Subject: Load-carrying leg exoskeleton for our field crews

Hello,

Our power-line and rescue crews carry tools and batteries over ground that no vehicle can cross. Their shoulders and backs suffer. We want an unpowered lower-body exoskeleton, worn over work clothes, that leads the pack's weight into the ground. It should do so while the wearer stands and while they walk on the level.

The pack is one we already use: 200 mm deep, 280 mm wide, 430 mm high, and up to 30 kg full. It sits behind the wearer and must be lashed down. The frame must also survive a static proof load of 70 kg.

One size has to serve everyone:
- hip joints 840 to 960 mm above the ground in boots, set by hand in the field
- hips 330 to 390 mm wide
- thighs 430 to 540 mm round, calves 350 to 450 mm
- boots up to 90 mm wide under the arch

The wearer must be able to climb, squat and side-step. We need 95 degrees of hip bend forward and 20 back, 25 degrees out to the side, and 105 degrees at the knee. The whole thing must weigh no more than 7.5 kg without the pack. The hips and legs must pass through a gap of 550 mm at any setting.

It will live in rain and mud, and people will tread on stones with it. A wearer in gloves must be able to get out of it alone.

We expect to take about 100 a year. This is a premium tool for us: safety and weight come before price, though we will compare offers.

Kind regards,
Field equipment, network operations

---

**Where the weight goes**

The pack weighs 300 N, and in walking one leg carries all of it. The proof load is 700 N. An ordinary pack frame on a hip belt leaves the whole 300 N on the wearer, so I need a rigid shelf and a strut to the ground outside each leg.

The pack's middle lies about 242 mm behind the hip axes, so the pack tips backward with 300 × 0.242 = 73 N m. Free hip joints can't hold that. Belt and shoulder straps, about 0.45 m apart, do it with about 160 N each way. The struts take the weight, but the shoulders keep this pull. Whether that relieves your crews enough stays open until they have tried it; if not, the pack must sit closer.

The same pull bends the back frame: 160 N some 0.4 m above the shelf is 64 N m. Two plain rails of 8 × 12 mm would see 64,000 / 256 = 250 MPa and sway. I therefore cut each rail and a stay behind it as one triangle from 12 mm 7075 plate. Its feet are 40 mm apart, so the moment becomes about 800 N of push and pull in each side. The shelf is a 2 mm deck on two milled arms, with three riveted angles across it. Two round bars take the lashing straps.

**A hinge behind the hip**

For side steps I could put a fore-and-aft hinge right above each strut, 200 mm from the middle. The wearer's own hip joint lies at about 90 mm. At 25 degrees the strut would creep 110 × sin 25 = 46 mm along the leg. With the hinge under the shelf, 130 mm out, the same sum gives 17 mm. I choose that. The hinge then has to lie behind the body, 152 mm behind the strut, and each step twists the waist beam with 300 × 0.152 = 46 N m.

The beam is an extruded angle with an 8 mm floor between hinge and arm. At a pair of hip-width holes this gives about 55 MPa of shear, before the holes concentrate it; a 4 mm floor would see more than twice that. Every step repeats it, so the fatigue life at the holes must still be worked out, and the floor thickened there if it falls short. Between the arms, where deck, cross bars and back plate share the load, it is milled to 4 mm. The curved hip link carries the same torque in a solid 20 × 22 mm section at about 27 MPa.

Seen from the front, the leg's force runs from the ankle ball to that hinge and passes 65 mm inside the hip axle, which gives 20 N m sideways. Two dry flanged bushes, 12.6 mm between centres, take it at (1,590 + 150) / (10 × 11) = 16 MPa. They suit mud and small rocking movements better than ball bearings. If the shoulder straps come loose, a dowel in a polyurethane buffer stops the hip. By then the pack has tipped back 25 degrees, and its roughly 108 N m on a lever of 15.5 mm is 7 kN, or 37 MPa over the dowel's width. I haven't shown that the buffer's 2 mm wall bears this; if the sum fails, it needs a harder material or a longer lever. A spigot below the hip lets the leg twist 20 degrees each way.

**A knee that bends yet bears**

I set the knee pivot 10 mm behind the line from hip to ankle, so weight presses a straight knee onto its stop. Once bent, it wants to fold. At 15 degrees the knee lies 205 × sin 15 − 10 = 43 mm ahead of the load line, and 300 N needs 13 N m. A free knee gives nothing. A clutch that locks at heel strike would give it all, but one that releases late throws the wearer, and mud is hard on its trigger.

I take a spring and a brake shoe. A cord from the shank pulls a slider down on a compression spring in the thigh tube. The spring gives 211 N on a 20 mm lever when straight, or 4.2 N m, and up to 425 N at full bend. It stands on a phenolic shoe that rubs on the round rim of the joint, and the friction adds to the support while the knee bends. I estimate 6.5 N m at 15 degrees, which bears 6.5 / 0.043 = 150 N. The cord's spliced eyes hold about 3 kN, seven times the pull.

**Struts that fit everyone**

Each thigh and shank has an 18 mm rod sliding in a sleeve, ±40 mm in steps of 10. A friction clamp would depend on clean surfaces and a careful hand, so a sprung 6 mm steel pin drops into reamed holes. It hangs loosely in its thumb lever, which carries no leg load. At the longest setting 57 mm of rod stays in the sleeve.

The thigh rod bends sideways with about 17 N m where it leaves the sleeve. Lock hole and guide slot leave roughly 170 mm³ there, so the stress is about 100 MPa before the holes concentrate it. That is poor for aluminium in fatigue, so this rod is 42CrMo4 steel. The shank rod is 7075.

At the ankle a wide-angle M8 rod end sits in a post beside the boot. It tilts 22 degrees each way, so in an upright fork a side step with the foot flat would end 3 degrees short of 25. I mill the fork 4 degrees over, with its pin's outer end up, which gives 26 outward and leaves 18 inward. The leg's lean brings its force to the ground about 6 mm outside the ball, and a 5 mm sole plate reaches 18 mm out. The plate runs right across under the foot, so a stone doesn't fold the bent stirrup above it.

Cuffs at thigh and calf have seven pairs of stud holes for coarse fit and a lace dial for the rest.

**Making a hundred**

Two hundred legs a year don't pay for casting or forging dies. Joints are milled from 7075, with their slots open to a cutter and their eyes reamed in line. Pins are turned from stainless. Deck and stirrups are laser-cut and bent. The strut housings are nylon powder prints with 1.6 mm walls, which hold the lever wells and thread inserts without tooling. Cloth, webbing and foam are cut flat and sewn or glued. Bushes, rod ends, cords, buckles, lace reels and screws are bought. There is no wiring; the only lines are two knee cords and four laces.

Beam, arms, rails and hinge brackets go together first. Each leg is built on its own and hung on one pin; deck, back plate and harness follow. For service, a thigh's two guide screws and its lever come off, then rod and sleeve draw out; with the slider run off its stud, spring and shoe follow. Cord, spring and shoe are wear parts.

**Against the brief**

- Weight to the ground, standing: met on straight legs. By my friction estimate that lasts up to about 9 degrees of bend, or 8 on the longest legs; to be tested.
- The same in level walking: missed in part. At 15 degrees the strut bears about half and the wearer the rest, with less on long legs. The wearer also bends the swinging knee against about 6 N m. A wet shoe gives less support. The load on the leg must press the shoe too, but only against bending, as the wearer has to straighten the knee under load, and the shoe must slip, not lock, in a squat or a step down. The linkage is still to be worked out, and tested wet for bearing 300 N at 15 degrees on the longest legs, and both wet and dry for slipping in a loaded squat and for letting go as the knee straightens or the foot lifts.
- 70 kg proof: on one leg the beam's shear rises to about 130 MPa and the thigh rod's stress to about 235 MPa. Both hold on paper, as 7075-T6 yields at about 290 MPa in shear and heat-treated 42CrMo4 above 650. So does the twist spigot, at about 275 MPa against 345 for even annealed 420 stainless. The side-step hinge's pin doesn't: it bends at (106,000 / 44 + 350) × 10.7 / 94 = 315 MPa, and annealed 303 yields near 240. It must be made of a hardened stainless steel, and the whole then tested.
- Pack: met; the deck is 197 × 300 mm, so the pack's base fits to within 3 mm in depth. Lashing is provided.
- Hip height: met, 820 to 980 mm, by hand.
- Hip width: to be tried on hips of 330 mm, and of 390 mm in work clothes. The hip joints stand 321 to 401 mm apart, which leaves hips of 390 mm about 5 mm a side for clothing, and changing it takes a spanner. As modelled, the belt measures about 1,015 mm, which suits hips some 350 mm wide; 330 needs about 1,015 × 330 / 350 = 957 mm. Some 120 mm of strap is left between the buckle and the belt's wing, so pulling the tail closes it to about 1,015 − 120 = 895 mm. Hips of 390 need about 1,131 mm, and the strap lets out to 1,200.
- Thighs and calves: about 410 to 555 and 325 to 475 mm, to be tried on people.
- Boots: met, 100 mm inside the stirrup and about 96 mm between its screw heads and straps.
- Movement: hip 110 forward and 25 back, knee 120, all met. The leg swings 30 degrees out, and with the foot flat the ankle allows 22 + 4 = 26, so 25 is met there too.
- Mass: my first estimate is 5.8 kg, and adding up the pieces gives nearer 6.7 kg. Both are under 7.5, but the knee's linkage and the hinge boots must fit into the 0.8 kg left; to be weighed with them.
- Gap: met, 488 mm over the strut housings at the widest setting.
- Rain, mud and stones: to be tested.
- Getting out in gloves: side-release buckles and pull-to-release dials; to be tested.
- Price: not costed.

One weak spot lies outside the targets: the side-step stop is metal on metal in an open gap under the shelf, where fingers must stay away. A folding rubber boot round each hinge must close that gap; until then, safety for fingers is missed there. Its folds and its fixing are still to be worked out: they must follow the link 30 degrees out and 10 in, stay out from between the stop's faces, and move with the hinge when the hip width is changed.

The model that follows doesn't have the knee's linkage, these boots or the hardened hinge pin yet. I won't release it for your crews until all three are in, the open sums are done and it has passed every test named above.

design.py (build123d, millimetres) builds the pieces and their assembly, and ends with product, the parts list, where each made piece names the folder of its shop programs. Its other words: bodies: what moves as one, the first standing still; joins: how the copies of a body hold; joints: a tree, each at 0 in the pose drawn; stops: copies that meet at the end of a range; loops: pins that close a linkage; couples: gears, screws, belts and cables; springs: their two ends; cables: drawn only; order: each copy with the way it comes from, and how far; show: about six seconds of the product at work; stands: false if it is held, hung or bolted down; bends: pressed aside as the other moves; carries: the load of its use; yearly: how many are made in a year; spec: the ratings, loads, sizes and flows of such a product; tools: tool points with their payload. Part 1 of 4:

FILE: design.py
"""Passive load-carrying leg exoskeleton. The wearer faces -x; copy 1 of a pair is on the left (-y)."""

import functools
import math
from collections import namedtuple

from build123d import *


# ---------------------------------------------------------------- axes
SIDES = (-1, 1)
LEG_Y = 200  # half the distance between the struts
ABDUCTION_X, ABDUCTION_Y, ABDUCTION_Z = 152, 130, 960
HIP_Z, KNEE_Z, ANKLE_Z = 900, 475, 80
KNEE_SET = 10  # the knee lies behind the load line, so that weight keeps it straight
ABDUCT, ADDUCT = 30, 10  # ranges
HIP_FLEX, HIP_EXTEND, TWIST, KNEE_FLEX = 110, 25, 20, 120
TOE_UP, TOE_DOWN, ANKLE_TILT = 25, 40, 22
ADJUST, ADJUST_STEP = 40, 10  # each strut, either way
PAYLOAD, PROOF_LOAD = 30, 70  # kg on the shelf
LEAD, PRESS = 0.5, 0.02  # lead-in of bores and shafts; a dowel's hole is reamed so much under size
CLEAR, RIVET_HOLE = {3: 3.4, 4: 4.5, 5: 5.5, 6: 6.6}, 4.2
PITCH = {3: 0.5, 4: 0.7, 5: 0.8, 6: 1, 8: 1.25}
SINK = {3: 6.72, 5: 11.2, 6: 13.44}  # heads of ISO 10642

# ---------------------------------------------------------------- back frame and shelf
RAIL_Y, RAIL_T, RAIL_W = 95, 8, 12
RAIL_X, RAIL_FOOT, RAIL_LEAN = 118, 945, 3
RAIL_BOW = [(RAIL_X + 500, 1100, -500), (RAIL_X - 394, 1225, 400)]
RAIL_UPPER = 235  # straight length behind the shoulder blades
STAY_T, STAY_FOOT, STAY_TOP = 6, 43, 195  # the stay behind each rail runs from so far along the shelf to so far up that straight
STAY_BASE, STAY_BOSS = 11, (12, 24, 55)  # the boss for its screw: length, height, and where it runs out
STAY_TAP, STAY_BASE_TAP = 12, 9
BEAM_X, BEAM_Z = RAIL_X + RAIL_T / 2, 982
BEAM_W, BEAM_H, BEAM_FLOOR, BEAM_L = 60, 40, 8, 330  # extruded angle; its floor takes each leg's 46 N m in torsion, from the clevis to the arm
BEAM_T, BEAM_THIN_L, BEAM_TAPER, BEAM_TIP = 4, 166, 104, 14  # the wall and the floor's middle are milled thinner, and the wall falls from the rails to its tips
BEAM_BOLTS = (15, 32)  # above the beam's underside
BEAM_SCREW = 36  # behind the beam's face; it goes up through the arm into the stay
BEAM_WINDOWS, BEAM_WINDOW_L = (-50, 0, 50), 42
WIDTH_STEPS = range(-20, 21, 10)  # hip width 360 to 440
SHELF_Z, SHELF_RISE = 1023, 6
DECK_L, DECK_W, DECK_T, DECK_LIP, DECK_BEND = 242, 300, 2, 12, 2.5
DECK_SCREWS = (55, 115, 202)
DECK_WINDOWS = [(x, s * 122, long, 32) for x, long in ((91, 44), (157, 44), (214, 28)) for s in SIDES]  # outside the arms only
RIBS, RIB_W, RIB_T, RIB_L, RIB_RIVETS = (58, 124, 190), 15, 1.5, 176, (-81, 0, 81)  # angles across the deck, between the arms
ARM_T, ARM_SLIM, ARM_WEB, ARM_STEPS = RAIL_W, 8, 2, (58, 205)
ARM_NOSE, ARM_TIP, ARM_RIM = (218, 40), 229, 4
ARM_BAYS = [(63, 102), (116, 151), (156, 191)]
CROSS_BAR_D, CROSS_BAR_TAP, ARM_BAR, RAIL_BAR = 8, 10, (215, 48), (220, 5.5)  # the lashing's two bars: in the arms' tips; up the back plate and behind it
PLATE_L, PLATE_W, PLATE_T = 245, 250, 1
PLATE_SCREWS = (17, 41, 230)  # above the plate's lower edge
PLATE_WINDOWS = [(0, 46, 100, 56), (0, 114, 100, 56), (0, 190, 100, 72), (-69, 120, 18, 130), (69, 120, 18, 130)]

# ---------------------------------------------------------------- hip
CLEVIS_L, CLEVIS_R, CLEVIS_GAP, CLEVIS_SCREWS = 54, 15, 36, (-13, 13)
CLEVIS_TOP = BEAM_Z - ABDUCTION_Z
LINK_T, LINK_W, LINK_ROUND, LINK_TILT = 22, 20, 5, 30  # solid, as the leg's load twists it
LINK_HUB, LINK_NECK, LINK_END = 33.6, 24, 114  # 0.4 of end play between the bushes' flanges and the clevis
LINK_REACH = (LEG_Y - ABDUCTION_Y) / math.cos(math.radians(LINK_TILT))
LINK_R = LINK_REACH - LINK_NECK
LAP_Z, LAP_T, LAP_NECK, LAP_END, LAP_SCREWS = 16, 12, 36, 85, (50, 72)  # from the hip axis
HIP_R, HIP_ROOT = 22, 24
HIP_HEAD_R = 23.5  # the head's round rim shuts the stop in, and passes the fork's root too closely for a finger
HIP_BLENDS = (16, 30)  # from the fork's cheeks into its arm, above and below
# The stop both ways is a dowel in a polyurethane buffer, in a curved slot of the head that the cheeks cover.
HIP_STOP_R, HIP_STOP_D, HIP_STOP_L = 15.5, 8, 35
HIP_WINDOW = (14.5, 175, 222, 8.4)  # lightens the head: radius, from and to what angle, width
BARREL_D, BARREL_TOP, BARREL_END = 22, HIP_R + 1.5, 41  # below the hip axis
SPIGOT_D, SPIGOT_IN, SPIGOT_OUT, SPIGOT_BORE, SPIGOT_FILLET = 12, 16, 32.5, 6, 0.5
SPIGOT_COLLAR_D, SPIGOT_COLLAR_T, SPIGOT_KEY = 20, 2, 8  # the collar is its stop and thrust face; a cross pin so far from its top clocks it
TWIST_BUSH_OD, TWIST_SEAT, TWIST_PIN_D, TWIST_PIN_AT = 14, 32, 4, 15
TWIST_SLOT_H, TWIST_SLOT_DROP = 5, 0.15  # more room below the pin than above, so that it never takes the load

# ---------------------------------------------------------------- pivots of hip and knee: a pin in a fork, and two flanged bushes 10 x 12 in the tongue
AXLE_D, BUSH_OD, BUSH_FLANGE, END_PLAY = 10, 12, 1, 0.4
FORK_W, FORK_GAP, HIP_FORK_W, HIP_GAP = 29, 19, 38, 26  # the hip takes twice the knee's sideways moment
TONGUE_T, HIP_HUB = (gap - 2 * BUSH_FLANGE - END_PLAY for gap in (FORK_GAP, HIP_GAP))
COLLAR_D, AXLE_HEAD, WASHER_T, AXLE_TAP = 13.5, 1.5, 3.3, 12
KEYED_HEAD_D, RECESS_DEEP, AXLE_SOCKET = 16, 1, (4, 4)  # a head's two flats lie in a recess of the cheek, so the pin can't turn; across flats and depth of its hexagon socket
BUFFER_D, BUFFER_PLAY, BUFFER_FLOAT = 12, 0.2, 0.5  # on the stop pins; its room in the slot, and between the cheeks
AXLE_DRAW, PIN_FLOAT = 0.6, 0.2  # the ankle's pin is shorter than what it clamps; the others are longer than their forks, which they mustn't squeeze
CAP_SCREW_R, CAP_SCREW_ANGLES, CAP_RELIEF = 15.5, (0, 120, 240), 18.5

# ---------------------------------------------------------------- knee, from its axis
KNEE_DISC_R, CHEEK_R, TONGUE_R, SHROUD_GAP = 28.5, 26, 27.5, 1.5  # the tongue is round, so no gap opens under the housing's nose
RING_OD, RING_ID, RING_BASE, RING_T = 47, 41, 2.2, 4.8
FORK_ROOT, FORK_NECK, FORK_NECK_W, TONGUE_NECK, TONGUE_COLLAR = 28.5, 40, 26, 31, 36
PLUG_D, PLUG_L, PLUG_BORE, PLUG_PIN = 21.8, 22, 14.5, 13  # spigots bonded into the tubes
FOLD_PIN_R, FOLD_PIN_ANGLE, FOLD_PIN_D = 18, 62, 6  # the stop both ways, in a curved slot between the cheeks
# The cord leaves the tongue near its rim, and lies down on a small cam as the knee bends. Its lever is 20 when straight, 9 at 55 degrees and 13 at 120.
BRAID_D, CORD_D, CORD_TRAVEL = 2, 2.5, 26.4  # Vectran braid of 4 kN, bought to length with a locked eye splice at each end, whose buried tails thicken it
EYE_THROAT, EYE_L = 9, 12  # from an eye's centre
CORD_PIN_R, CORD_PIN_ANGLE, CORD_PIN_D, CORD_PIN_L, HOOK_W, HOOK_ANGLE = 23, 200, 5, 16, 5.2, 215  # a dowel through the lower eye, which the pull keeps in an open hook
CAM_R, CAM_SET, CAM_ANGLE, GROOVE_W, GROOVE_CUTTER = 12, 4.5, -30, 4, 63
CORD_GUIDE, CORD_GUIDE_D = (-18.25, 32.5), 4
# The spring, of 211 to 425 N, stands on a brake shoe that rubs on the tongue's rim. The friction helps to bear a load, and holds back a shank that is unstrapped while bent.
# Bending takes 5.9 N m straight, 6.5 at 15 degrees, 5.8 at 60 and 9 at 120; straightening gives back 2.8, 2.7, 0.8 and 2.7.
KNEE_SPRING = dict(wire=3, outer=20.5, active_coils=19, free_length=126, fitted_length=100)  # its ends are ground, to bear all round on the shoe's flange
SHOE_D, SHOE_FOOT, SHOE_FLANGE, SHOE_WEAR = PLUG_BORE - 0.2, 21, 3, 2  # its flange stands clear of the fork by what it may wear
SHOE_SLOT = 2.5  # the cord's slot ends so far behind the shoe's axis, as the cord swings back to the cam
SLIDER_D, SLIDER_T, SLIDER_PILOT, SPANNER_R, SPANNER_D = 21.6, 3, 8, 7.5, 2  # with two holes for a pin spanner
STUD_THREAD, STUD_OUT, STUD_L, STUD_EYE, STUD_BAR = 42, 26, 50, 4, 3.5  # the slider screws down it to preload the spring, and a nut locks it; its ring takes the upper eye

# ---------------------------------------------------------------- struts and length locks
TUBE_OD, TUBE_ID = 25, 22
ROD_D, THIGH_ROD_WALL, THIGH_ROD_BORE, SHANK_ROD_WALL, OVERLAP = 18, 2.5, 15, 2, 97  # the thigh's rod is steel, as the load bends it sideways at its holes
ROD_PLAY = 0.2  # in the sleeve, before both are coated: a rod keeps its tube's drawn outside
THIGH_MOUTH, SHANK_MOUTH = 786, 243
SLEEVE_L, SLEEVE_HEAD, SLEEVE_HEAD_D = 60, 14, 27  # its head guides the lock pin and stands on the tube's end
SLEEVE_SEAT, SLEEVE_PLAY, GUIDE_HOLE = 22.2, 0.06, 5.1  # it slips dry into the tube's bored end, where both guide screws pin it, and draws out for service
THIGH_ROD_TOP, SHANK_ROD_FOOT = HIP_Z - BARREL_END - SPIGOT_COLLAR_T - BUSH_FLANGE, ANKLE_Z + 28
THIGH_TUBE_END, SHANK_TUBE_END = THIGH_MOUTH - KNEE_Z - FORK_NECK, KNEE_Z - TONGUE_COLLAR - SHANK_MOUTH
# These count inward from the housing's mouth; the lever lies on the outer side, -y.
LOCK_AT, LOCK_PIN_D, LOCK_TIP, LOCK_EYE, LOCK_TOP = 8, 5.97, 5.5, 17, 20.3  # the last three from the strut's axis
ROD_HOLE, SLEEVE_HOLE = 6.05, 6  # both reamed
LOCK_EYE_SLOT, LOCK_POCKET, LEVER_SKIN = (4.1, 3.1), 8, 1.2  # the eye is long, so that the lever takes none of the leg's load
GUIDE_SCREWS, GUIDE_SLOT = (30, 42), 5.2  # two M5 carry the leg's twist and end the slide
LEVER_FROM, LEVER_L, LEVER_W, LEVER_TOP, LEVER_T, LEVER_CORNER = 2, 48, 25, 22.5, 3.5, 3
LEVER_FLOOR, LEVER_PIVOT, LEVER_PIVOT_Y, LEVER_PRESS = 13.7, 33, 16.2, 9
LEVER_STEPS = [(LEVER_FROM, 14, LEVER_FLOOR), (LEVER_PIVOT - 3, LEVER_PIVOT + 3, 13.2), (LEVER_PIVOT + 3, LEVER_FROM + LEVER_L, 16.35)]  # from, to, underside
LOCK_SPRING = dict(wire=0.9, outer=7, active_coils=3, free_length=9.3, fitted_length=7.6)  # 14 to 29 N
LOCK_SPRING_AT, LOCK_SPRING_SEAT = 44, 7.5
# Housings: height, front, rear, outer face, and the flanks' width and depth.
HOUSING_IN, HOUSING_WALL, HOUSING_BORE, HOUSING_EDGE = 18, 1.6, 25.4, 2
HOUSING_FLOAT, LOCK_FACE = 1, -LEVER_TOP - 1.5  # the guide screws place a housing, and it floats at the knee; its lever lies sunk against knocks
THIGH_ROWS = [(457, -26, 14, -18, 3, 3), (500, -26, 19, -18, 4, 3.5), (545, -26, 20, -18, 8, 7), (595, -26, 24, -18, 12, 11), (650, -26, 26, -18, 14, 12),
              (700, -25, 25, -20.5, 11, 10), (745, -22, 23, LOCK_FACE, 6, 6), (THIGH_MOUTH - HOUSING_EDGE, -22, 23, LOCK_FACE, 6, 6)]
SHANK_ROWS = [(SHANK_MOUTH + HOUSING_EDGE, -17, 18, LOCK_FACE, 3, 3), (285, -19, 20, LOCK_FACE, 4, 4), (330, -21, 22, -20, 9, 9), (370, -23, 23, -18, 11, 10), (410, -23, 22, -18, 10, 10),
              (450, -20, 19, -17, 6, 6)]

# ---------------------------------------------------------------- ankle and foot
BALL_W, BALL_NECK, ANKLE_PIN_D = 22, 10.5, 8  # necked ball of a wide-angle M8 rod end
ANKLE_PLUG_D, ANKLE_PLUG_L, ANKLE_PLUG_FLANGE, ANKLE_PLUG_TAP, ANKLE_PLUG_PIN = 13.8, 28, 3, 21, 23
POST_R, POST_W, POST_GAP, POST_SLOT, POST_LEG, POST_FOOT, POST_WAIST, POST_TOE = 15, 32, BALL_W + 0.1, 14, 14, 46, 22, 8
POST_TILT, POST_GRIP = 4, 31  # the fork is milled over, its pin's outer end up, for side steps; the pin clamps it between two seats square to the pin
ANKLE_FREE = ANKLE_TILT - POST_TILT  # what the ball has in every direction; outward it has ANKLE_TILT + POST_TILT
POST_SCREWS, POST_TAP, SOLE_SCREWS = [(0, 53), (-15.5, 18), (15.5, 18)], 10, [(-14, -8), (14, -8)]
TREAD_T, TREAD_L, SOLE_T, SOLE_OUT = 4, 62, 5, 18  # the sole reaches so far outward of the ankle, and bridges a stone under the foot
SOLE_WINDOW, FLOOR_SCREWS = (14.5, 66, 14, 92), (30, 106)  # place and size of each of two; inward from the ankle
STIRRUP_T, STIRRUP_W, STIRRUP_BEND = 1.5, 100, 2
STIRRUP_SIDE = [(-31, 17), (-41, 25), (-74, 67), (-50, 93), (-29, 73), (0, 66), (37, 73), (37, 43), (31, 22)]
STIRRUP_CORNERS = [8, 20, 5, 5, 30, 100, 4, 10, 20]
INSTEP_LOOP, INSTEP_RISE, HEEL_LOOP, DRAIN = (-54, 72), 43, (27, 52), (-20, 34)
STRAP_SLOT, STRAP_SLOT_AT = (3, 27), 2.1  # each strap's end loops through a slot, so far behind the loop's centre, and is box-stitched to itself over 38 or more
FOOT_Y, FOOT_Z = POST_W / 2 + STIRRUP_T + STIRRUP_W / 2, TREAD_T + SOLE_T

# ---------------------------------------------------------------- cuffs, belt and harness
WEB_T, SHELL_T, COVER_T, STIFFENER_T = 1, 1.5, 1.5, 0.8
PLY, FOLD, FOLD_HOLE, FOLD_BEYOND = WEB_T + 0.1, 1.8, 14.5, 8  # a doubled end: the room in its fold, from there to its hole, and on to the cut end
Cuff = namedtuple("Cuff", "z front rear depth round_rear round_front widths wing")
THIGH_CUFF = Cuff(625, -74, 95, 150, 70, 55, (122, 132, 98, 98, 108, 116), 68)
CALF_CUFF = Cuff(350, -65, 81, 125, 58, 50, (108, 122, 95, 95, 88, 100), 57)
SADDLE_T, CUFF_PAD_T, CUFF_SCREWS, CUFF_SLANT, CUFF_STUDS, LACE_Z = 3, 5, (-25, 25), 50, (-21, 21), 18
CUFF_SHOULDER, CUFF_NOSE = (59, 30), 25  # the corners at each end of the slanted face: behind the front, and radius; radius
# Seven pairs of holes for the studs, and 30 each way by the lace: thighs of 410 to 555 and calves of 325 to 475.
CUFF_SIZES, LACE_GAP, STUD_FLANGE = range(-45, 46, 15), 30, 0.6
HEAD_HOLE = 13  # in foam, round a screw's washer
DIAL_PLATE, DIAL_D, REEL_D, DIAL_LUGS, LUG_D, CUFF_STRAP_W = (34, 66, 6), 30, 26, (18, 48), 6, 50
STITCH_FLANGE, STITCH_T, STITCH_HOLE, STITCH_PITCH = 6, 1, 1.5, 5  # on three sides of the dial plate
REEL_SEAT, REEL_H, REEL_EARS, REEL_SCREWS = 1.5, 6, 54, (-21, 21)  # the reel's two ears lie between the lugs, which take its torque, and are screwed down
SEAM_IN, THREAD_D = 5, 0.8  # the stitching along a flap's edges
BELT_Z, BELT_W, BELT_HALF, BELT_WING, BELT_TOE, BELT_PAD_T = 980, 116, 175, 60, 37, 8
BELT_SCREWS, BELT_WEBBING_Z = (955, 1028), 970
BELT_PANEL_Z, BELT_PANEL_W, BELT_LOOPS = 968, 84, (-20, 20)
SHOULDER_W, SHOULDER_PAD_T = 60, 8
SHOULDER_TOP, SHOULDER_FRONT = (0, 1424, 91), (146, 1250, 316)  # the cover's arcs
CHEST_ANGLE, LOWER_W, LOWER_SLOPE, LOWER_Z, LOWER_TAIL, LADDER_AT = 19, 15, 26, 1020, 190, (-176, 1224)
BACK_PAD = (120, 135, 20)
CARGO_Y, CARGO_SLOT, CARGO_TILT, GIRTH_Z = 60, (221, 15, 33), 7, 1085
PACK_W, PACK_TOP, PACK_REAR, PACK_ROUND = 280, (150, 1310, 142), (-454, 1050, 798), 30
Buckle = namedtuple("Buckle", "strap w h length socket slot bar wall ring")
BUCKLE_25, BUCKLE_38 = Buckle(25, 31, 8, 49, 31, 3.5, 3.2, 1.4, 6), Buckle(38, 43.5, 8.5, 63, 41, 4, 4, 1.5, 7.5)
SLIDE_BAR, SLIDE_PITCH = 3, 7.5
LADDER = BUCKLE_25._replace(bar=SLIDE_BAR, slot=SLIDE_PITCH - SLIDE_BAR)

X, Y, Z = Vector(1, 0, 0), Vector(0, 1, 0), Vector(0, 0, 1)
UP = (Align.CENTER, Align.CENTER, Align.MIN)
sin, cos, tan = (lambda a, f=f: f(math.radians(a)) for f in (math.sin, math.cos, math.tan))


# ================================================================ features
def polar(r, angle, about=(0, 0)):
    return about[0] + r * cos(angle), about[1] + r * sin(angle)


def facing(at, way):
    """The place at a point whose z points that way."""
    return Plane(origin=at, z_dir=way).location


def turned(*outline):
    """A solid of revolution about z, from (radius, z) corners."""
    with BuildPart() as part:
        with BuildSketch(Plane.XZ):
            Polygon(*outline, align=None)
        revolve(axis=Axis.Z)
    return part.part


def hole(at, way, d, depth, lead=0, lead_out=0):
    """Cuts a hole from a point into the piece being built, with chamfers at its mouths."""
    mouth = [(d / 2 + lead, 0), (d / 2, lead)] if lead else [(d / 2, 0)]
    far = [(d / 2, depth - lead_out), (d / 2 + lead_out, depth)] if lead_out else [(d / 2, depth)]
    add(facing(at, way) * turned((0, 0), *mouth, *far, (0, depth)), mode=Mode.SUBTRACT)


def tap_drill(d, thread):
    """Diameter and depth of the drill for a blind thread."""
    return round(d - PITCH[d] + 0.01, 1), thread + 3 * PITCH[d]


def tapped(at, way, d, thread):
    hole(at, way, d, thread)
    hole(at, way, *tap_drill(d, thread))


def countersunk(at, way, d, depth):
    hole(at, way, CLEAR[d], depth, (SINK[d] - CLEAR[d]) / 2)


def round_corners(sketch, corners):
    """Fillets the corners of a sketch that lie nearest to the given ((x, y), radius)."""
    for point, radius in corners:
        fillet(sketch.vertices().sort_by_distance((*point, 0))[0], radius)


def across(y):
    """The side view's plane at y, looking from -y."""
    return Plane.XZ.offset(-y)


# ================================================================ straps
# A strap's centre line runs from a point round arcs (x, y, radius) to a point; a positive radius turns left.
Strap = namedtuple("Strap", "path width t corner holes", defaults=(WEB_T, 0, ()))  # holes: (straight, along it, across, d)


def on(arc, heading, run=0):
    """Where a line with that heading touches an arc, or so far beyond."""
    x, y, r = (*arc, 0)[:3]
    return x + r * sin(heading) + run * cos(heading), y - r * cos(heading) + run * sin(heading)


def arc_at(point, heading, r):
    """The arc that leaves a point with that heading."""
    return point[0] - r * sin(heading), point[1] + r * cos(heading), r


def wider(arc, by):
    return arc[0], arc[1], arc[2] + math.copysign(1, arc[2]) * by


def route(path):
    """A path's straights (start, heading, length) and the turns (angle, radius) between them."""
    arcs, straights = [(*p, 0)[:3] for p in path], []
    for a, b in zip(arcs, arcs[1:]):
        far, step = math.dist(a[:2], b[:2]), b[2] - a[2]
        heading = math.degrees(math.atan2(b[1] - a[1], b[0] - a[0]) - math.asin(step / far))
        straights.append((on(a, heading), heading, math.sqrt(far**2 - step**2)))
    ways = [math.copysign(1, arc[2]) for arc in arcs[1:-1]]
    return straights, [(way * (way * (b[1] - a[1]) % 360), abs(arc[2])) for way, a, b, arc in zip(ways, straights, straights[1:], arcs[1:])]


def spot(path, straight, along, z=0):
    """The plane on a straight of a path, or on the arc before or after it: x along it, z to its left."""
    start, heading, length = route(path)[0][straight]
    point, past = on(start, heading, along), min(along, 0) + max(along - length, 0)
    if past:
        arc = path[straight + (past > 0)]
        heading += math.degrees(past / arc[2])
        point = on(arc, heading)
    return Plane((*point, z), x_dir=(cos(heading), sin(heading), 0), z_dir=(-sin(heading), cos(heading), 0))


def laid(path, origin, heading):
    """A piece of path, moved to a point and turned."""
    return [(origin[0] + p[0] * cos(heading) - p[1] * sin(heading), origin[1] + p[0] * sin(heading) + p[1] * cos(heading), *p[2:]) for p in path]


def backward(path):
    return [(*p[:2], *(-r for r in p[2:])) for p in path[::-1]]


def turning(path, way):
    """A piece of path as it is (1), or mirrored so that it turns the other way (-1)."""
    return [(p[0], way * p[1], *(way * r for r in p[2:])) for p in path]


def wrap(bar):
    return (bar + WEB_T) / 2 + 0.1


def eye(bar, back=14):
    """A strap's end, sewn back on itself round a bar at the origin; it arrives under the bar."""
    level = PLY - wrap(bar)
    return [(0, 0, wrap(bar)), (-max(8, 2 * bar), level + 4, -4), (-back, level)]


def tab_to(path, bar, back, d=SLIDE_BAR, way=1):
    """A path that runs on to an eye round a bar."""
    return [*path, *laid(turning(eye(d, back), way), bar, route([path[-1], (*bar, way * wrap(d))])[0][0][1])]


def doubled(hole, heading, way):
    """A strap's beginning, folded back to its left (1) or right and sewn, so that a screw goes through two plies."""
    return backward(laid(turning(eye(FOLD, FOLD_HOLE + FOLD_BEYOND), -way), on((*hole, -way * wrap(FOLD)), heading, -FOLD_HOLE), heading + 180))


DOUBLED_HOLES = [(0, FOLD_BEYOND, 0, CLEAR[4]), (2, FOLD_HOLE, 0, CLEAR[4])]


def threaded(buckle, tail=0):
    """A strap in a buckle's plug or a ladder lock: up the inner slot, over the middle bar and out under the end bar, which is at the origin."""
    r = wrap(buckle.bar)
    return [(buckle.bar + buckle.slot, -PLY / 2, r + PLY / 2), (0, 0, -r), *[(-tail, -r)] * bool(tail)]


def retraced(arcs, heading, run, way=1):
    """A tail that lies back along a strap's arcs, a ply to their left (1) or right, and leaves the first of them against that heading."""
    arcs = [(x, y, r - way * PLY) for x, y, r in arcs]
    return backward([on(arcs[0], heading, -run), *arcs])


def slid(lift):
    """A strap through a three-bar slide so far over the origin."""
    return [(-SLIDE_PITCH, lift, lift), (0, lift, -wrap(SLIDE_BAR)), (SLIDE_PITCH, lift, lift)]


def band(path, t):
    """The edge view of a strap."""
    straights, turns = route(path)
    with BuildSketch() as sketch:
        with BuildLine():
            for side in (-t / 2, t / 2):
                for start, heading, length in straights:
                    Line(on((*start, side), heading), on((*start, side), heading, length))
                for (x, y, r), (_, heading, _), (angle, _) in zip(path[1:], straights, turns):
                    ThreePointArc(*(on((x, y, r + side), heading + angle * part) for part in (0, 0.5, 1)))
            for (start, heading, length), part in ((straights[0], 0), (straights[-1], 1)):
                Line(*(on((*start, side), heading, length * part) for side in (-t / 2, t / 2)))
        make_face()
    return sketch.sketch


def blend(a, b, part):
    return a + (b - a) * part * part * (3 - 2 * part)


def folded(start, t, flats, bends):
    """A strap of flats (length, width) and bends (angle, radius, skew) that begins on a plane; its width blends through each bend."""
    def edge_on(place, width, skew):
        return Wire.make_polygon([(place * Pos(y * tan(skew), y, z)).position for y, z in ((-width / 2, -t / 2), (width / 2, -t / 2), (width / 2, t / 2), (-width / 2, t / 2))])

    place, skews, parts = start.location, [0, *(b[2] for b in bends), 0], []
    for k, (length, width) in enumerate(flats):
        corners = [(x + y * tan(skew), y) for x, y, skew in ((0, -width / 2, skews[k]), (length, -width / 2, skews[k + 1]), (length, width / 2, skews[k + 1]), (0, width / 2, skews[k]))]
        parts.append(Solid.extrude(Face(Wire.make_polygon([(x, y, -t / 2) for x, y in corners])), Z * t).moved(place))
        place = place * Pos(length, 0, 0)
        if k < len(bends):
            angle, r, skew = bends[k]
            axis, creep = Pos(0, 0, math.copysign(r, angle)) * Rot(0, 0, -skew), r * math.radians(abs(angle)) * tan(skew)
            stations = [place * axis * Pos(0, creep * i / 8, 0) * Rot(0, -angle * i / 8, 0) * axis.inverse() for i in range(9)]
            parts.append(Solid.make_loft([edge_on(p, blend(width, flats[k + 1][1], i / 8), skew) for i, p in enumerate(stations)]))
            place = stations[-1]
    return parts[0].fuse(*parts[1:], tol=1e-4)


def unrolled(strap):
    """A strap's flats and bends."""
    straights, turns = route(strap.path)
    widths = strap.width if isinstance(strap.width, tuple) else [strap.width] * len(straights)
    return [(s[2], w) for s, w in zip(straights, widths)], [(angle, r, 0) for angle, r in turns]


def strap_piece(strap):
    """A strap along its path in the xy plane, with its width along z."""
    with BuildPart() as part:
        if isinstance(strap.width, tuple):
            add(folded(spot(strap.path, 0, 0), strap.t, *unrolled(strap)))
        else:
            extrude(band(strap.path, strap.t), amount=strap.width / 2, both=True)
        if strap.corner:
            ends = [(*strap.path[k][:2], s * unrolled(strap)[0][k][1] / 2) for k in (0, -1) for s in SIDES]
            fillet([min(part.edges(), key=lambda edge: (edge.center() - Vector(end)).length) for end in ends], strap.corner)
        for straight, along, z, d in strap.holes:
            with Locations(spot(strap.path, straight, along, z).location):
                Cylinder(d / 2, strap.t + 0.1, mode=Mode.SUBTRACT)
    return part.part


# ================================================================ back frame and shelf
RAIL_PATH = [(RAIL_X, RAIL_FOOT), *RAIL_BOW, on(RAIL_BOW[1], 90 + RAIL_LEAN, RAIL_UPPER)]
PLATE_FOOT = on(wider(RAIL_BOW[1], -RAIL_T / 2), 90 + RAIL_LEAN, RAIL_UPPER - PLATE_L + 2)
PLATE = Plane((PLATE_FOOT[0], 0, PLATE_FOOT[1]), x_dir=-Y, z_dir=(-cos(RAIL_LEAN), 0, -sin(RAIL_LEAN)))  # on the rails' front; y runs up
DECK = Plane((BEAM_X, 0, SHELF_Z), x_dir=(cos(SHELF_RISE), 0, sin(SHELF_RISE)), z_dir=(-sin(SHELF_RISE), 0, cos(SHELF_RISE)))  # its underside
ARM_AT = Vector(BEAM_X + BEAM_T, 0, BEAM_Z + BEAM_FLOOR)
RAIL_TAPS = [*((Vector(RAIL_X - RAIL_T / 2, 0, z), X, thread) for z, thread in zip(BELT_SCREWS, (RAIL_T, STAY_BASE_TAP))),
             *((PLATE.from_local_coords((0, h, 0)), -PLATE.z_dir, RAIL_T) for h in PLATE_SCREWS)]
RAIL_AT, UP_PLATE = Vector(RAIL_X, 0, RAIL_FOOT), 90 + RAIL_LEAN


def on_deck(along, up):
    """A point of the side view, so far along the deck and above its underside."""
    point = DECK.from_local_coords((along, 0, up))
    return point.X, point.Z


def on_plate(height, off):
    """A point of the side view, so far up the back plate and ahead of its front."""
    return on((*PLATE_FOOT, -PLATE_T - off), UP_PLATE, height)


CROSS_BARS = [on_plate(RAIL_BAR[0], -PLATE_T - RAIL_BAR[1]), (ARM_AT.X + ARM_BAR[0], ARM_AT.Z + ARM_BAR[1])]
STAY_SCREW = Vector(BEAM_X + BEAM_SCREW, 0, SHELF_Z + (BEAM_SCREW - 3) * tan(SHELF_RISE))


def rail_outline():
    """The bowed rail and its stay make a triangle that stands on the shelf's arm: the pack's moment pushes the one and pulls the other."""
    (x, z), top = on_deck(STAY_FOOT, 0), on(wider(RAIL_BOW[1], RAIL_T / 2), UP_PLATE, STAY_TOP)
    (long, high, fade), base = STAY_BOSS, SHELF_Z + STAY_BASE
    boss = [(x - STAY_T + (top[0] - x) * fade / (top[1] - z), z + fade), (x - long, z + high), (x - long, base)]
    with BuildSketch() as sketch:
        add(band(RAIL_PATH, RAIL_T))
        Polygon((RAIL_X, SHELF_Z), (BEAM_X, SHELF_Z), (x, z), top, (top[0] - STAY_T, top[1]), *boss, (RAIL_X, base), align=None)
        fillet(sketch.face().inner_wires()[0].vertices().sort_by(Axis.Y)[-1], 1.5)
        round_corners(sketch, [(boss[2], 4), ((BEAM_X, base), 4)])
        for point, r in ((CROSS_BARS[0], RAIL_BAR[1] - 0.3), ((RAIL_X, GIRTH_Z), 6)):
            with Locations(point):
                Circle(r)
    return Pos(-RAIL_X, -RAIL_FOOT) * sketch.sketch


def rail_side(x, z):
    return Vector(x, -RAIL_W / 2, z) - RAIL_AT


def make_back_rail():
    with BuildPart() as rail:
        extrude(Plane.XZ * rail_outline(), amount=RAIL_W / 2, both=True)
        for z in BEAM_BOLTS:
            hole((-RAIL_T / 2, 0, BEAM_Z + z - RAIL_FOOT), X, CLEAR[6], RAIL_T)
        for at, way, thread in RAIL_TAPS:
            tapped(at - RAIL_AT, way, 4, thread + 0.1)
        tapped(STAY_SCREW - RAIL_AT, Z, 5, STAY_TAP)
        hole(rail_side(*CROSS_BARS[0]), Y, CLEAR[4], RAIL_W)
        hole(rail_side(RAIL_X, GIRTH_Z), Y, 4, RAIL_W)
    return rail.part


CROSS_BAR_L = 2 * RAIL_Y - RAIL_W


def make_cross_bar():
    with BuildPart() as bar:
        Cylinder(CROSS_BAR_D / 2, CROSS_BAR_L)
        for s in SIDES:
            tapped(Z * s * CROSS_BAR_L / 2, -s * Z, 4, CROSS_BAR_TAP)
    return bar.part


def plate_outline():
    with BuildSketch() as sketch:
        with Locations((0, PLATE_L / 2)):
            RectangleRounded(PLATE_W, PLATE_L, 12)
        for x, y, w, h in PLATE_WINDOWS:
            with Locations((x, y)):
                RectangleRounded(w, h, 8, mode=Mode.SUBTRACT)
        with Locations(*[(s * RAIL_Y, h) for s in SIDES for h in PLATE_SCREWS]):
            Circle(CLEAR[4] / 2, mode=Mode.SUBTRACT)
    return sketch.sketch


def make_back_plate():
    with BuildPart() as plate:
        extrude(plate_outline(), amount=PLATE_T)
    return plate.part


WIDTH_HOLES = [(ABDUCTION_X - BEAM_X + x, s * (ABDUCTION_Y + step)) for x in CLEVIS_SCREWS for s in SIDES for step in WIDTH_STEPS]
BEAM_FLOOR_WINDOW, BEAM_WALL_WINDOW = (32, 40), (21, 22)  # middle and width
BEAM_GROOVE = (108, 11)  # as deep as the middle, between the rows of holes: where it begins, and its width


def beam_windows(middle, width):
    with BuildSketch() as sketch:
        with Locations(*[(middle, y) for y in BEAM_WINDOWS]):
            RectangleRounded(width, BEAM_WINDOW_L, 6)
    return sketch.sketch


def beam_middle():
    """Where the floor is thinned; it runs out at the rear."""
    with BuildSketch() as sketch:
        with Locations((BEAM_T, 0)):
            RectangleRounded(BEAM_W + 6, BEAM_THIN_L, 9, align=(Align.MIN, Align.CENTER))
    return sketch.sketch


def beam_grooves():
    start, width = BEAM_GROOVE
    with BuildSketch() as sketch:
        with Locations(*[(ABDUCTION_X - BEAM_X, s * (BEAM_L / 2 + width + start) / 2) for s in SIDES]):
            SlotOverall(BEAM_L / 2 + width - start, width, rotation=90)
    return sketch.sketch


def make_waist_beam():
    with BuildPart() as beam:
        with BuildSketch(Plane.XZ):
            Polygon((0, 0), (BEAM_W, 0), (BEAM_W, BEAM_FLOOR), (BEAM_T, BEAM_FLOOR), (BEAM_T, BEAM_H), (0, BEAM_H), align=None)
        extrude(amount=BEAM_L / 2, both=True)
        for thinned in (beam_middle(), beam_grooves()):
            extrude(Plane.XY.offset(BEAM_T) * thinned, amount=BEAM_FLOOR, mode=Mode.SUBTRACT)
        with BuildSketch(Plane.YZ):
            Polygon((BEAM_TAPER, BEAM_H), (BEAM_L / 2, BEAM_TIP), (BEAM_L / 2, BEAM_H), align=None)
            mirror(about=Plane.YZ)
        extrude(amount=BEAM_T, dir=X, mode=Mode.SUBTRACT)
        extrude(beam_windows(*BEAM_FLOOR_WINDOW), amount=BEAM_T, mode=Mode.SUBTRACT)
        extrude(Rot(0, -90, 0) * beam_windows(*BEAM_WALL_WINDOW), amount=BEAM_T, dir=X, mode=Mode.SUBTRACT)
        for x, y in WIDTH_HOLES:
            hole((x, y, 0), Z, CLEAR[6], BEAM_FLOOR)
        for s in SIDES:
            for z in BEAM_BOLTS:
                hole((0, s * RAIL_Y, z), X, CLEAR[6], BEAM_T)
            countersunk((BEAM_SCREW, s * RAIL_Y, 0), Z, 5, BEAM_FLOOR)
    return beam.part


def arm_top(x):
    return SHELF_Z - ARM_AT.Z + (x + BEAM_T) * tan(SHELF_RISE)


def arm_bottom(x):
    return (x - BEAM_W + BEAM_T) * ARM_NOSE[1] / (ARM_NOSE[0] - BEAM_W + BEAM_T)


ARM_TAPS = [(Vector(0, 0, z - BEAM_FLOOR), X, 6, 20) for z in BEAM_BOLTS] + [(DECK.from_local_coords((x, 0, 0)) - ARM_AT, -DECK.z_dir, 4, 10) for x in DECK_SCREWS]
ARM_HOLES = [((BEAM_SCREW - BEAM_T, 0, 0), Z, CLEAR[5], arm_top(BEAM_SCREW)), ((ARM_BAR[0], -ARM_T / 2, ARM_BAR[1]), Y, CLEAR[4], ARM_T)]


def arm_outline():
    with BuildSketch() as sketch:
        Polygon((2, 0), (BEAM_W - BEAM_T, 0), ARM_NOSE, (ARM_TIP, arm_top(ARM_TIP) - 2), (ARM_TIP, arm_top(ARM_TIP)), (0, arm_top(0)), (0, 2), align=None)
    return sketch.sketch


def arm_bays():
    with BuildSketch() as sketch:
        for a, b in ARM_BAYS:
            Polygon((a, arm_bottom(a) + ARM_RIM), (b, arm_bottom(b) + ARM_RIM), (b, arm_top(b) - ARM_RIM), (a, arm_top(a) - ARM_RIM), align=None)
        fillet(sketch.vertices(), 3.5)
    return sketch.sketch


def make_shelf_arm():
    with BuildPart() as arm:
        extrude(Plane.XZ * arm_outline(), amount=ARM_T / 2, both=True)
        for s in SIDES:
            with Locations((sum(ARM_STEPS) / 2, s * (ARM_SLIM + ARM_T) / 2, 0)):
                Box(ARM_STEPS[1] - ARM_STEPS[0], ARM_T, ARM_TIP, mode=Mode.SUBTRACT)
            extrude(across(s * ARM_WEB / 2) * arm_bays(), amount=ARM_T, dir=s * Y, mode=Mode.SUBTRACT)
        for at, way, d, thread in ARM_TAPS:
            tapped(at, way, d, thread)
        for sizes in ARM_HOLES:
            hole(*sizes)
    return arm.part


def deck_openings():
    with BuildSketch() as sketch:
        for x, y, l, w in DECK_WINDOWS:
            with Locations((x, y)):
                RectangleRounded(l, w, 8)
        with Locations(*[(x, s * RAIL_Y) for s in SIDES for x in DECK_SCREWS]):
            Circle(CLEAR[4] / 2)
        with Locations(*[(CARGO_SLOT[0], s * CARGO_Y) for s in SIDES]):
            RectangleRounded(*CARGO_SLOT[1:], 4)
        with Locations(*[(x, y) for x in RIBS for y in RIB_RIVETS]):
            Circle(RIVET_HOLE / 2)
    return sketch.sketch


DECK_FRONT, DECK_CHAMFER, RIB_GAUGE = STAY_FOOT + 2, 6, (RIB_W + RIB_T) / 2


def make_deck_rib():
    with BuildPart() as rib:
        with BuildSketch(Plane.XZ):
            Polygon((0, 0), (RIB_W, 0), (RIB_W, RIB_T), (RIB_T, RIB_T), (RIB_T, RIB_W), (0, RIB_W), align=None)
        extrude(amount=RIB_L / 2, both=True)
        for y in RIB_RIVETS:
            hole((RIB_GAUGE, y, 0), Z, RIVET_HOLE, RIB_T)
    return rib.part


def make_shelf_deck():
    r, half = DECK_BEND + DECK_T / 2, (DECK_W - DECK_T) / 2
    section = [(-half, DECK_T - DECK_LIP), (r - half, -DECK_BEND, -r), (half - r, -DECK_BEND, -r), (half, DECK_T - DECK_LIP)]
    with BuildPart() as deck:
        extrude(Plane.YZ.offset(DECK_FRONT) * band(section, DECK_T), amount=DECK_L - DECK_FRONT, dir=X)
        chamfer(deck.edges().group_by(Axis.Z)[0].group_by(Axis.X)[-1], DECK_CHAMFER)
        extrude(deck_openings(), amount=DECK_T, mode=Mode.SUBTRACT)
    return deck.part


# ================================================================ hip
def on_cheek(at, way):
    """The place of a pin's head, whose flats stand upright."""
    return Plane(at, x_dir=Z, z_dir=way).location


def head_recess(at, way):
    """Both cheeks have one, as a fork serves either leg: it keys the pin's head, or takes its washer."""
    with BuildSketch() as sketch:
        RectangleRounded(KEYED_HEAD_D + 1, COLLAR_D + 0.1, 3.5)
    return on_cheek(at, way) * sketch.sketch


def pin_eyes(width, way):
    """Two eyes in line, each in its recess."""
    for s in SIDES:
        extrude(head_recess(-s * way * width / 2, s * way), amount=RECESS_DEEP, mode=Mode.SUBTRACT)
    hole(way * (RECESS_DEEP - width / 2), way, AXLE_D, width - 2 * RECESS_DEEP, LEAD, LEAD)


def clevis_outline():
    with BuildSketch() as sketch:
        Circle(CLEVIS_R)
        Rectangle(2 * CLEVIS_R, CLEVIS_TOP, align=(Align.CENTER, Align.MIN))
    return sketch.sketch


def make_hip_clevis():
    """Its web is the stop for the link, both ways."""
    with BuildPart() as clevis:
        extrude(Plane.YZ * clevis_outline(), amount=CLEVIS_L / 2, both=True)
        with Locations((0, 0, LINK_T / 2 - CLEVIS_R)):
            Box(CLEVIS_GAP, 2 * CLEVIS_R + 2, 2 * CLEVIS_R, mode=Mode.SUBTRACT)
        pin_eyes(CLEVIS_L, X)
        for x in CLEVIS_SCREWS:
            hole((x, 0, CLEVIS_TOP), -Z, 6, CLEVIS_TOP - LINK_T / 2)
    return clevis.part


def link_outline():
    """The link from above its own plane, with spare width at the hub for the rounding to run out in."""
    half, wide, back = LINK_W / 2, LINK_HUB / 2 + 13, -26
    centre, tip = (-LINK_R, LINK_NECK), -LINK_END + half
    with BuildSketch() as sketch:
        with BuildLine():
            Polyline((-half - 8, LINK_NECK - 8), (-wide, LINK_NECK - 8), (-wide, back), (wide, back), (wide, LINK_NECK - 8), (half + 8, LINK_NECK - 8))
            for s in SIDES:
                CenterArc((s * (half + 8), LINK_NECK), 8, 270, -s * 90)
                CenterArc(centre, LINK_R + s * half, 0, 90)
                Line((-LINK_R, LINK_REACH + s * half), (tip, LINK_REACH + s * half))
            CenterArc((tip, LINK_REACH), half, 90, 180)
        make_face()
        round_corners(sketch, [((s * wide, y), LINK_ROUND + 1) for s in SIDES for y in (back, LINK_NECK - 8)])
    return sketch.sketch


def link_nose():
    """The hub seen along its pin: the sloping face meets the clevis when the leg is drawn in."""
    slope = LINK_TILT + ADDUCT
    face = [on((0, 0, LINK_T / 2), 180 + slope, run) for run in (3, 11)]
    return [(3, LINK_T / 2), *face, *[(y, -z) for y, z in face[::-1]], (3, -LINK_T / 2)]


LAP = Rot(LINK_TILT, 0, 0) * Pos(-ABDUCTION_X, LEG_Y - ABDUCTION_Y, HIP_Z + LAP_Z - ABDUCTION_Z)  # over the hip axis, in the link's coordinates


@functools.cache
def make_right_hip_link():
    with BuildPart() as link:
        extrude(link_outline(), amount=LINK_T / 2, both=True)
        fillet(link.edges().group_by(Axis.Z)[0] + link.edges().group_by(Axis.Z)[-1], LINK_ROUND)
        with Locations(*[(s * (LINK_HUB / 2 + 10), LINK_NECK - 30, 0) for s in SIDES]):
            Box(20, 56, 2 * LINK_T, mode=Mode.SUBTRACT)
        with BuildSketch(Plane.YZ):
            Polygon(*link_nose(), (3, -20), (-40, -20), (-40, 20), (3, 20), align=None)
        extrude(amount=LINK_HUB, both=True, mode=Mode.SUBTRACT)
        with Locations(LAP):
            with Locations((LAP_END - 30, 0, -10)):
                Box(60, 50, 20, mode=Mode.SUBTRACT)
        hole((-LINK_HUB / 2, 0, 0), X, BUSH_OD, LINK_HUB, LEAD, LEAD)
        for x in LAP_SCREWS:
            hole((LAP * Pos(x, 0, 0)).position, Plane(LAP).z_dir, 6, LINK_T)
    return link.part


def make_left_hip_link():
    with BuildPart() as link:
        add(make_right_hip_link())
        mirror(about=Plane.XZ, mode=Mode.REPLACE)
    return link.part


def fork_holes(width, pins):
    """What both forks have: the axle's eyes in line, and holes for pressed pins."""
    pin_eyes(width, Y)
    for (x, z), d in pins:
        hole((x, -width / 2, z), Y, d - PRESS, width)


def hip_fork_outline():
    with BuildSketch() as sketch:
        Circle(HIP_R)
        with Locations((0, LAP_Z - LAP_T)):
            Rectangle(LAP_END, LAP_T, align=(Align.MIN, Align.MIN))
        round_corners(sketch, [((math.sqrt(HIP_R**2 - z**2), z), r) for z, r in zip((LAP_Z, LAP_Z - LAP_T), HIP_BLENDS)])
    return sketch.sketch


def hip_fork_plan():
    """From above: a boss round each screw."""
    with BuildSketch() as sketch:
        Polygon((-30, -20), (LAP_NECK, -20), (LAP_NECK, -10), (LAP_SCREWS[1], -10), (LAP_SCREWS[1], 10), (LAP_NECK, 10), (LAP_NECK, 20), (-30, 20), align=None)
        with Locations(*[(x, 0) for x in LAP_SCREWS]):
            Circle(12)
        round_corners(sketch, [((x, s * 10), 4.5) for s in SIDES for x in (LAP_NECK, LAP_SCREWS[0] - 7, LAP_SCREWS[0] + 7, LAP_SCREWS[1] - 7)])
    return sketch.sketch


def make_hip_fork():
    with BuildPart() as fork:
        extrude(Plane.XZ * hip_fork_outline(), amount=HIP_FORK_W / 2, both=True)
        extrude(hip_fork_plan(), amount=2 * HIP_R, both=True, mode=Mode.INTERSECT)
        with Locations((HIP_ROOT - 30, 0, 0)):
            Box(60, HIP_GAP, 60, mode=Mode.SUBTRACT)
        fork_holes(HIP_FORK_W, [((HIP_STOP_R, 0), HIP_STOP_D)])
        hole((LAP_SCREWS[0], 0, LAP_Z - LAP_T), Z, CLEAR[6], LAP_T)
        countersunk((LAP_SCREWS[1], 0, LAP_Z - LAP_T), Z, 6, LAP_T)
    return fork.part


SPIGOT_KEY_Z = SPIGOT_IN - BARREL_END - SPIGOT_KEY


def arc_slot(r, start, end, width):
    with BuildSketch() as sketch:
        SlotArc(Edge.make_circle(r, Plane.XY, start, end), width)
    return sketch.sketch


def stop_slot(r, start, end):
    """Its round ends meet a buffer at these two angles."""
    short = math.degrees(BUFFER_PLAY / r)
    return arc_slot(r, start + short, end - short, BUFFER_D + 2 * BUFFER_PLAY)


def buffer(pin, gap):
    with BuildPart() as part:
        Cylinder(BUFFER_D / 2, gap - BUFFER_FLOAT)
        Hole(pin / 2)
    return part.part


def make_hip_buffer():
    return buffer(HIP_STOP_D, HIP_GAP)


HIP_STOP = (HIP_STOP_R, -HIP_EXTEND, HIP_FLEX)


def hip_head_outline():
    with BuildSketch() as sketch:
        Circle(HIP_HEAD_R)
        Rectangle(BARREL_D + 1, BARREL_END, align=(Align.CENTER, Align.MAX))
        round_corners(sketch, [((s * BARREL_D / 2, -HIP_HEAD_R), 5.5) for s in SIDES])
    return sketch.sketch


def make_hip_head():
    with BuildPart() as head:
        extrude(Plane.XZ * hip_head_outline(), amount=HIP_HUB / 2, both=True)
        for opening in (stop_slot(*HIP_STOP), arc_slot(*HIP_WINDOW)):
            extrude(Plane.XZ * opening, amount=HIP_HUB, both=True, mode=Mode.SUBTRACT)
        with Locations((0, 0, -BARREL_TOP)):
            Box(50, 50, 30, align=(Align.CENTER, Align.CENTER, Align.MAX), mode=Mode.SUBTRACT)
            Cylinder(BARREL_D / 2, BARREL_END - BARREL_TOP, align=(Align.CENTER, Align.CENTER, Align.MAX))
        hole((0, -HIP_HUB / 2, 0), Y, BUSH_OD, HIP_HUB, LEAD, LEAD)
        hole((0, 0, -BARREL_END), Z, SPIGOT_D, SPIGOT_IN + 1, LEAD)
        hole((-BARREL_D / 2, 0, SPIGOT_KEY_Z), X, 3, BARREL_D)
    return head.part

def shaft(*steps):
    """The outline of a shaft from z = 0 upward, through (diameter, end) steps, with a lead-in at both ends."""
    corners, z = [], 0
    for d, end in steps:
        corners += [(d / 2, z), (d / 2, end)]
        z = end
    (r0, z0), (r1, z1) = corners[0], corners[-1]
    return [(r0 - LEAD, z0), (r0, z0 + LEAD), *corners[1:-1], (r1, z1 - LEAD), (r1 - LEAD, z1)]


def ring(outline, bore):
    """A turned piece with a plain bore."""
    return turned((bore / 2, outline[0][1]), *outline, (bore / 2, outline[-1][1]))


SPIGOT_SEAT = SPIGOT_IN + SPIGOT_COLLAR_T
SPIGOT = shaft((SPIGOT_D - 0.04, SPIGOT_IN), (SPIGOT_COLLAR_D, SPIGOT_SEAT), (SPIGOT_D - 0.04, SPIGOT_SEAT + SPIGOT_OUT))  # bonded in the head, running in two 12 x 14 bushes
SPIGOT_HOLES = [(SPIGOT_KEY, 3), (SPIGOT_SEAT + BUSH_FLANGE + TWIST_PIN_AT, TWIST_PIN_D)]  # fore and aft, where the load doesn't bend it


def make_twist_spigot():
    with BuildPart() as spigot:
        add(ring(SPIGOT, SPIGOT_BORE))
        fillet([e for e in spigot.edges().filter_by(GeomType.CIRCLE).filter_by_position(Axis.Z, SPIGOT_IN, SPIGOT_SEAT) if e.radius < SPIGOT_D / 2], SPIGOT_FILLET)
        for z, d in SPIGOT_HOLES:
            hole((-SPIGOT_D, 0, z), X, d, 2 * SPIGOT_D)
    return spigot.part


def axle_outline(head, d, length):
    return shaft((head, AXLE_HEAD), (d, AXLE_HEAD + length))


def pin_grip(fork):
    return fork - 2 * RECESS_DEEP + PIN_FLOAT


JOINT_AXLE, HIP_AXLE, ABDUCTION_PIN = (axle_outline(KEYED_HEAD_D, AXLE_D - 0.03, pin_grip(fork)) for fork in (FORK_W, HIP_FORK_W, CLEVIS_L))
ANKLE_PIN = axle_outline(COLLAR_D, ANKLE_PIN_D - 0.02, POST_GRIP - AXLE_DRAW)
AXLE_BORE = tap_drill(5, 0)[0]  # right through: the thread's core at one end and the socket's pilot at the other


def is_keyed(outline):
    return outline[1][0] > COLLAR_D / 2


def axle(outline):
    with BuildPart() as part:
        add(ring(outline, AXLE_BORE))
        hole((0, 0, outline[-1][1]), -Z, 5, AXLE_TAP)
        socket(AXLE_SOCKET[1], *AXLE_SOCKET)
        if is_keyed(outline):
            with Locations(*[(0, s * COLLAR_D, 0) for s in SIDES]):
                Box(KEYED_HEAD_D, COLLAR_D, AXLE_HEAD, align=UP, mode=Mode.SUBTRACT)
    return part.part


def make_joint_axle():
    return axle(JOINT_AXLE)


def make_hip_axle():
    return axle(HIP_AXLE)


def make_abduction_pin():
    return axle(ABDUCTION_PIN)


def make_ankle_pin():
    return axle(ANKLE_PIN)


def make_axle_washer():
    with BuildPart() as washer:
        Cylinder(COLLAR_D / 2, WASHER_T, align=UP)
        countersunk((0, 0, WASHER_T), -Z, 5, WASHER_T)
    return washer.part


# ================================================================ knee
FOLD_PIN, CORD_PIN, CAM = polar(FOLD_PIN_R, FOLD_PIN_ANGLE), polar(CORD_PIN_R, CORD_PIN_ANGLE), polar(CAM_SET, CAM_ANGLE)
CAP_SCREWS, KNEE_PINS = [polar(CAP_SCREW_R, angle) for angle in CAP_SCREW_ANGLES], [(CORD_GUIDE, CORD_GUIDE_D), (FOLD_PIN, FOLD_PIN_D)]
NECK_FRONT, NECK_REAR = -KNEE_SET - FORK_NECK_W / 2, -KNEE_SET + FORK_NECK_W / 2


def knee_fork_outline():
    """The cheek, drawn up to the neck."""
    path = [(NECK_FRONT, FORK_NECK), (0, 0, CHEEK_R), (NECK_REAR, FORK_NECK)]
    straights, turns = route(path)
    with BuildSketch() as sketch:
        with BuildLine():
            for start, heading, length in straights:
                Line(start, on(start, heading, length))
            for arc, (_, heading, _), (angle, _) in zip(path[1:], straights, turns):
                ThreePointArc(*(on(arc, heading + angle * part) for part in (0, 0.5, 1)))
            Line(path[-1], path[0])
        make_face()
    return sketch.sketch


def tube_spigot(z, way):
    """The end that is bonded into a tube: hollow, with a cross hole for the pin."""
    place = facing((-KNEE_SET, 0, z), way)
    add(place * turned((0, 0), (PLUG_D / 2, 0), (PLUG_D / 2, PLUG_L - LEAD), (PLUG_D / 2 - LEAD, PLUG_L), (PLUG_BORE / 2, PLUG_L), (PLUG_BORE / 2, 1), (0, 1)))
    hole(place.position + way * PLUG_PIN - Y * PLUG_D, Y, 3, 2 * PLUG_D)


def make_knee_fork():
    with BuildPart() as fork:
        extrude(Plane.XZ * knee_fork_outline(), amount=FORK_W / 2, both=True)
        with Locations((0, 0, FORK_ROOT - 40)):
            Box(80, FORK_GAP, 80, mode=Mode.SUBTRACT)
        tube_spigot(FORK_NECK, Z)
        fork_holes(FORK_W, KNEE_PINS)
        for x, z in CAP_SCREWS:
            hole((x, -FORK_W / 2, z), Y, 3, FORK_W)
        hole((-KNEE_SET, 0, FORK_ROOT), Z, PLUG_BORE, FORK_NECK)  # the cord's way
    return fork.part


GROOVE_FROM, GROOVE_TO = 170, 15  # the groove runs on past the brake shoe at full bend, as a worn shoe has a ridge in it


def knee_tongue_outline():
    half = TUBE_OD / 2 + 0.5
    with BuildSketch() as sketch:
        Circle(TONGUE_R)
        with Locations((-KNEE_SET, 0)):
            Rectangle(2 * half, TONGUE_COLLAR + PLUG_L, align=(Align.CENTER, Align.MAX))
        round_corners(sketch, [((x, -math.sqrt(TONGUE_R**2 - x**2)), 5.5) for x in (-KNEE_SET - half, half - KNEE_SET)])
    return sketch.sketch


KNEE_STOP = (FOLD_PIN_R, FOLD_PIN_ANGLE - KNEE_FLEX, FOLD_PIN_ANGLE)


def cord_hook():
    return slot(polar((HOOK_W * 3 - CORD_PIN_D) / 2, HOOK_ANGLE, CORD_PIN), 3 * HOOK_W, HOOK_W, HOOK_ANGLE)


def groove_outline():
    """What a side cutter sweeps on its way round the cam."""
    r = GROOVE_CUTTER / 2
    with BuildSketch() as sketch:
        with Locations(CAM):
            Polygon((0, 0), *[polar(60, a) for a in (GROOVE_TO, 80, 125, GROOVE_FROM)], align=None)
            Circle(CAM_R, mode=Mode.SUBTRACT)
        with Locations(*[polar(CAM_R + r, a, CAM) for a in (GROOVE_FROM, GROOVE_TO)]):
            Circle(r)
    return sketch.sketch


def make_knee_tongue():
    with BuildPart() as tongue:
        extrude(Plane.XZ * knee_tongue_outline(), amount=TONGUE_T / 2, both=True)
        with Locations((-KNEE_SET, 0, -TONGUE_NECK)):
            Box(50, 50, 50, align=(Align.CENTER, Align.CENTER, Align.MAX), mode=Mode.SUBTRACT)
            Cylinder(TUBE_OD / 2, TONGUE_COLLAR - TONGUE_NECK, align=(Align.CENTER, Align.CENTER, Align.MAX))
        tube_spigot(-TONGUE_COLLAR, -Z)
        extrude(Plane.XZ * groove_outline(), amount=GROOVE_W / 2, both=True, mode=Mode.SUBTRACT)
        for opening in (stop_slot(*KNEE_STOP), cord_hook()):
            extrude(Plane.XZ * opening, amount=TONGUE_T, both=True, mode=Mode.SUBTRACT)
        hole((0, -TONGUE_T / 2, 0), Y, BUSH_OD, TONGUE_T, LEAD, LEAD)
    return tongue.part


RING_OUTSIDE = [(RING_OD / 2, 0), (RING_OD / 2, RING_T - LEAD), (RING_OD / 2 - LEAD, RING_T)]
RING_INSIDE = [(RING_ID / 2 + 0.3, RING_T), (RING_ID / 2, RING_T - 0.3), (RING_ID / 2, RING_BASE), (CAP_RELIEF / 2, RING_BASE), (CAP_RELIEF / 2, 0)]


def make_knee_ring():
    """Covers the stop pin's end, and guides the housing's cheek round it."""
    with BuildPart() as part:
        add(turned(*RING_OUTSIDE, *RING_INSIDE))
        for x, y in CAP_SCREWS:
            hole((x, y, 0), Z, CLEAR[3], RING_BASE)
    return part.part


KNEE_CAP_T, KNEE_CAP_RELIEF = 3.4, (16, 1.6)
KNEE_CAP_R, KNEE_CAP_EDGE = RING_ID / 2 - 0.15, 0.8
KNEE_CAP = [(KNEE_CAP_R, 0), (KNEE_CAP_R, KNEE_CAP_T - KNEE_CAP_EDGE), (KNEE_CAP_R - KNEE_CAP_EDGE, KNEE_CAP_T)]


def make_knee_cap():
    with BuildPart() as cap:
        add(ring(KNEE_CAP, 0))
        hole((0, 0, 0), Z, *KNEE_CAP_RELIEF)
        for x, y in CAP_SCREWS:
            countersunk((x, y, KNEE_CAP_T), -Z, 3, KNEE_CAP_T)
    return cap.part


def make_knee_buffer():
    return buffer(FOLD_PIN_D, FORK_GAP)


SHOE_TOP = FORK_NECK + PLUG_L + SHOE_WEAR + SHOE_FLANGE  # above the knee's axis
SHOE = shaft((SLIDER_D, SHOE_FLANGE), (SHOE_D, SHOE_TOP - SHOE_FOOT))
SHOE_FLAT = (-KNEE_SET - CORD_GUIDE[0] - CORD_GUIDE_D / 2 - 0.25, SHOE_TOP - CORD_GUIDE[1] - CORD_GUIDE_D - SHOE_WEAR)  # it passes the cord's guide


def make_brake_shoe():
    """From the spring's seat downward; x points forward. Its end is hollowed to the tongue's rim, and the cord lies in its slot."""
    with BuildPart() as shoe:
        add(ring(SHOE, 0))
        hole((-KNEE_SET, -SHOE_D, SHOE_TOP), Y, 2 * TONGUE_R, 2 * SHOE_D)
        with Locations((-SHOE_SLOT, 0, 0)):
            Box(SLIDER_D, GROOVE_W, SHOE_TOP, align=(Align.MIN, Align.CENTER, Align.MIN), mode=Mode.SUBTRACT)
        with Locations((SHOE_FLAT[0], 0, SHOE_FLAT[1])):
            Box(SHOE_D, SHOE_D, SHOE_TOP, align=(Align.MIN, Align.CENTER, Align.MIN), mode=Mode.SUBTRACT)
    return shoe.part


def coil(wire, outer, fitted_length, **_):
    with BuildPart() as spring:
        Cylinder(outer / 2, fitted_length, align=UP)
        Hole(outer / 2 - wire)
    return spring.part


def make_knee_spring():
    return coil(**KNEE_SPRING)


SLIDER = shaft((SLIDER_D, SLIDER_T), (KNEE_SPRING["outer"] - 2 * KNEE_SPRING["wire"] - 2, SLIDER_T + SLIDER_PILOT))


def make_spring_slider():
    with BuildPart() as slider:
        add(ring(SLIDER, 5))
        for s in SIDES:
            hole((s * SPANNER_R, 0, 0), Z, SPANNER_D, SLIDER_T)
    return slider.part
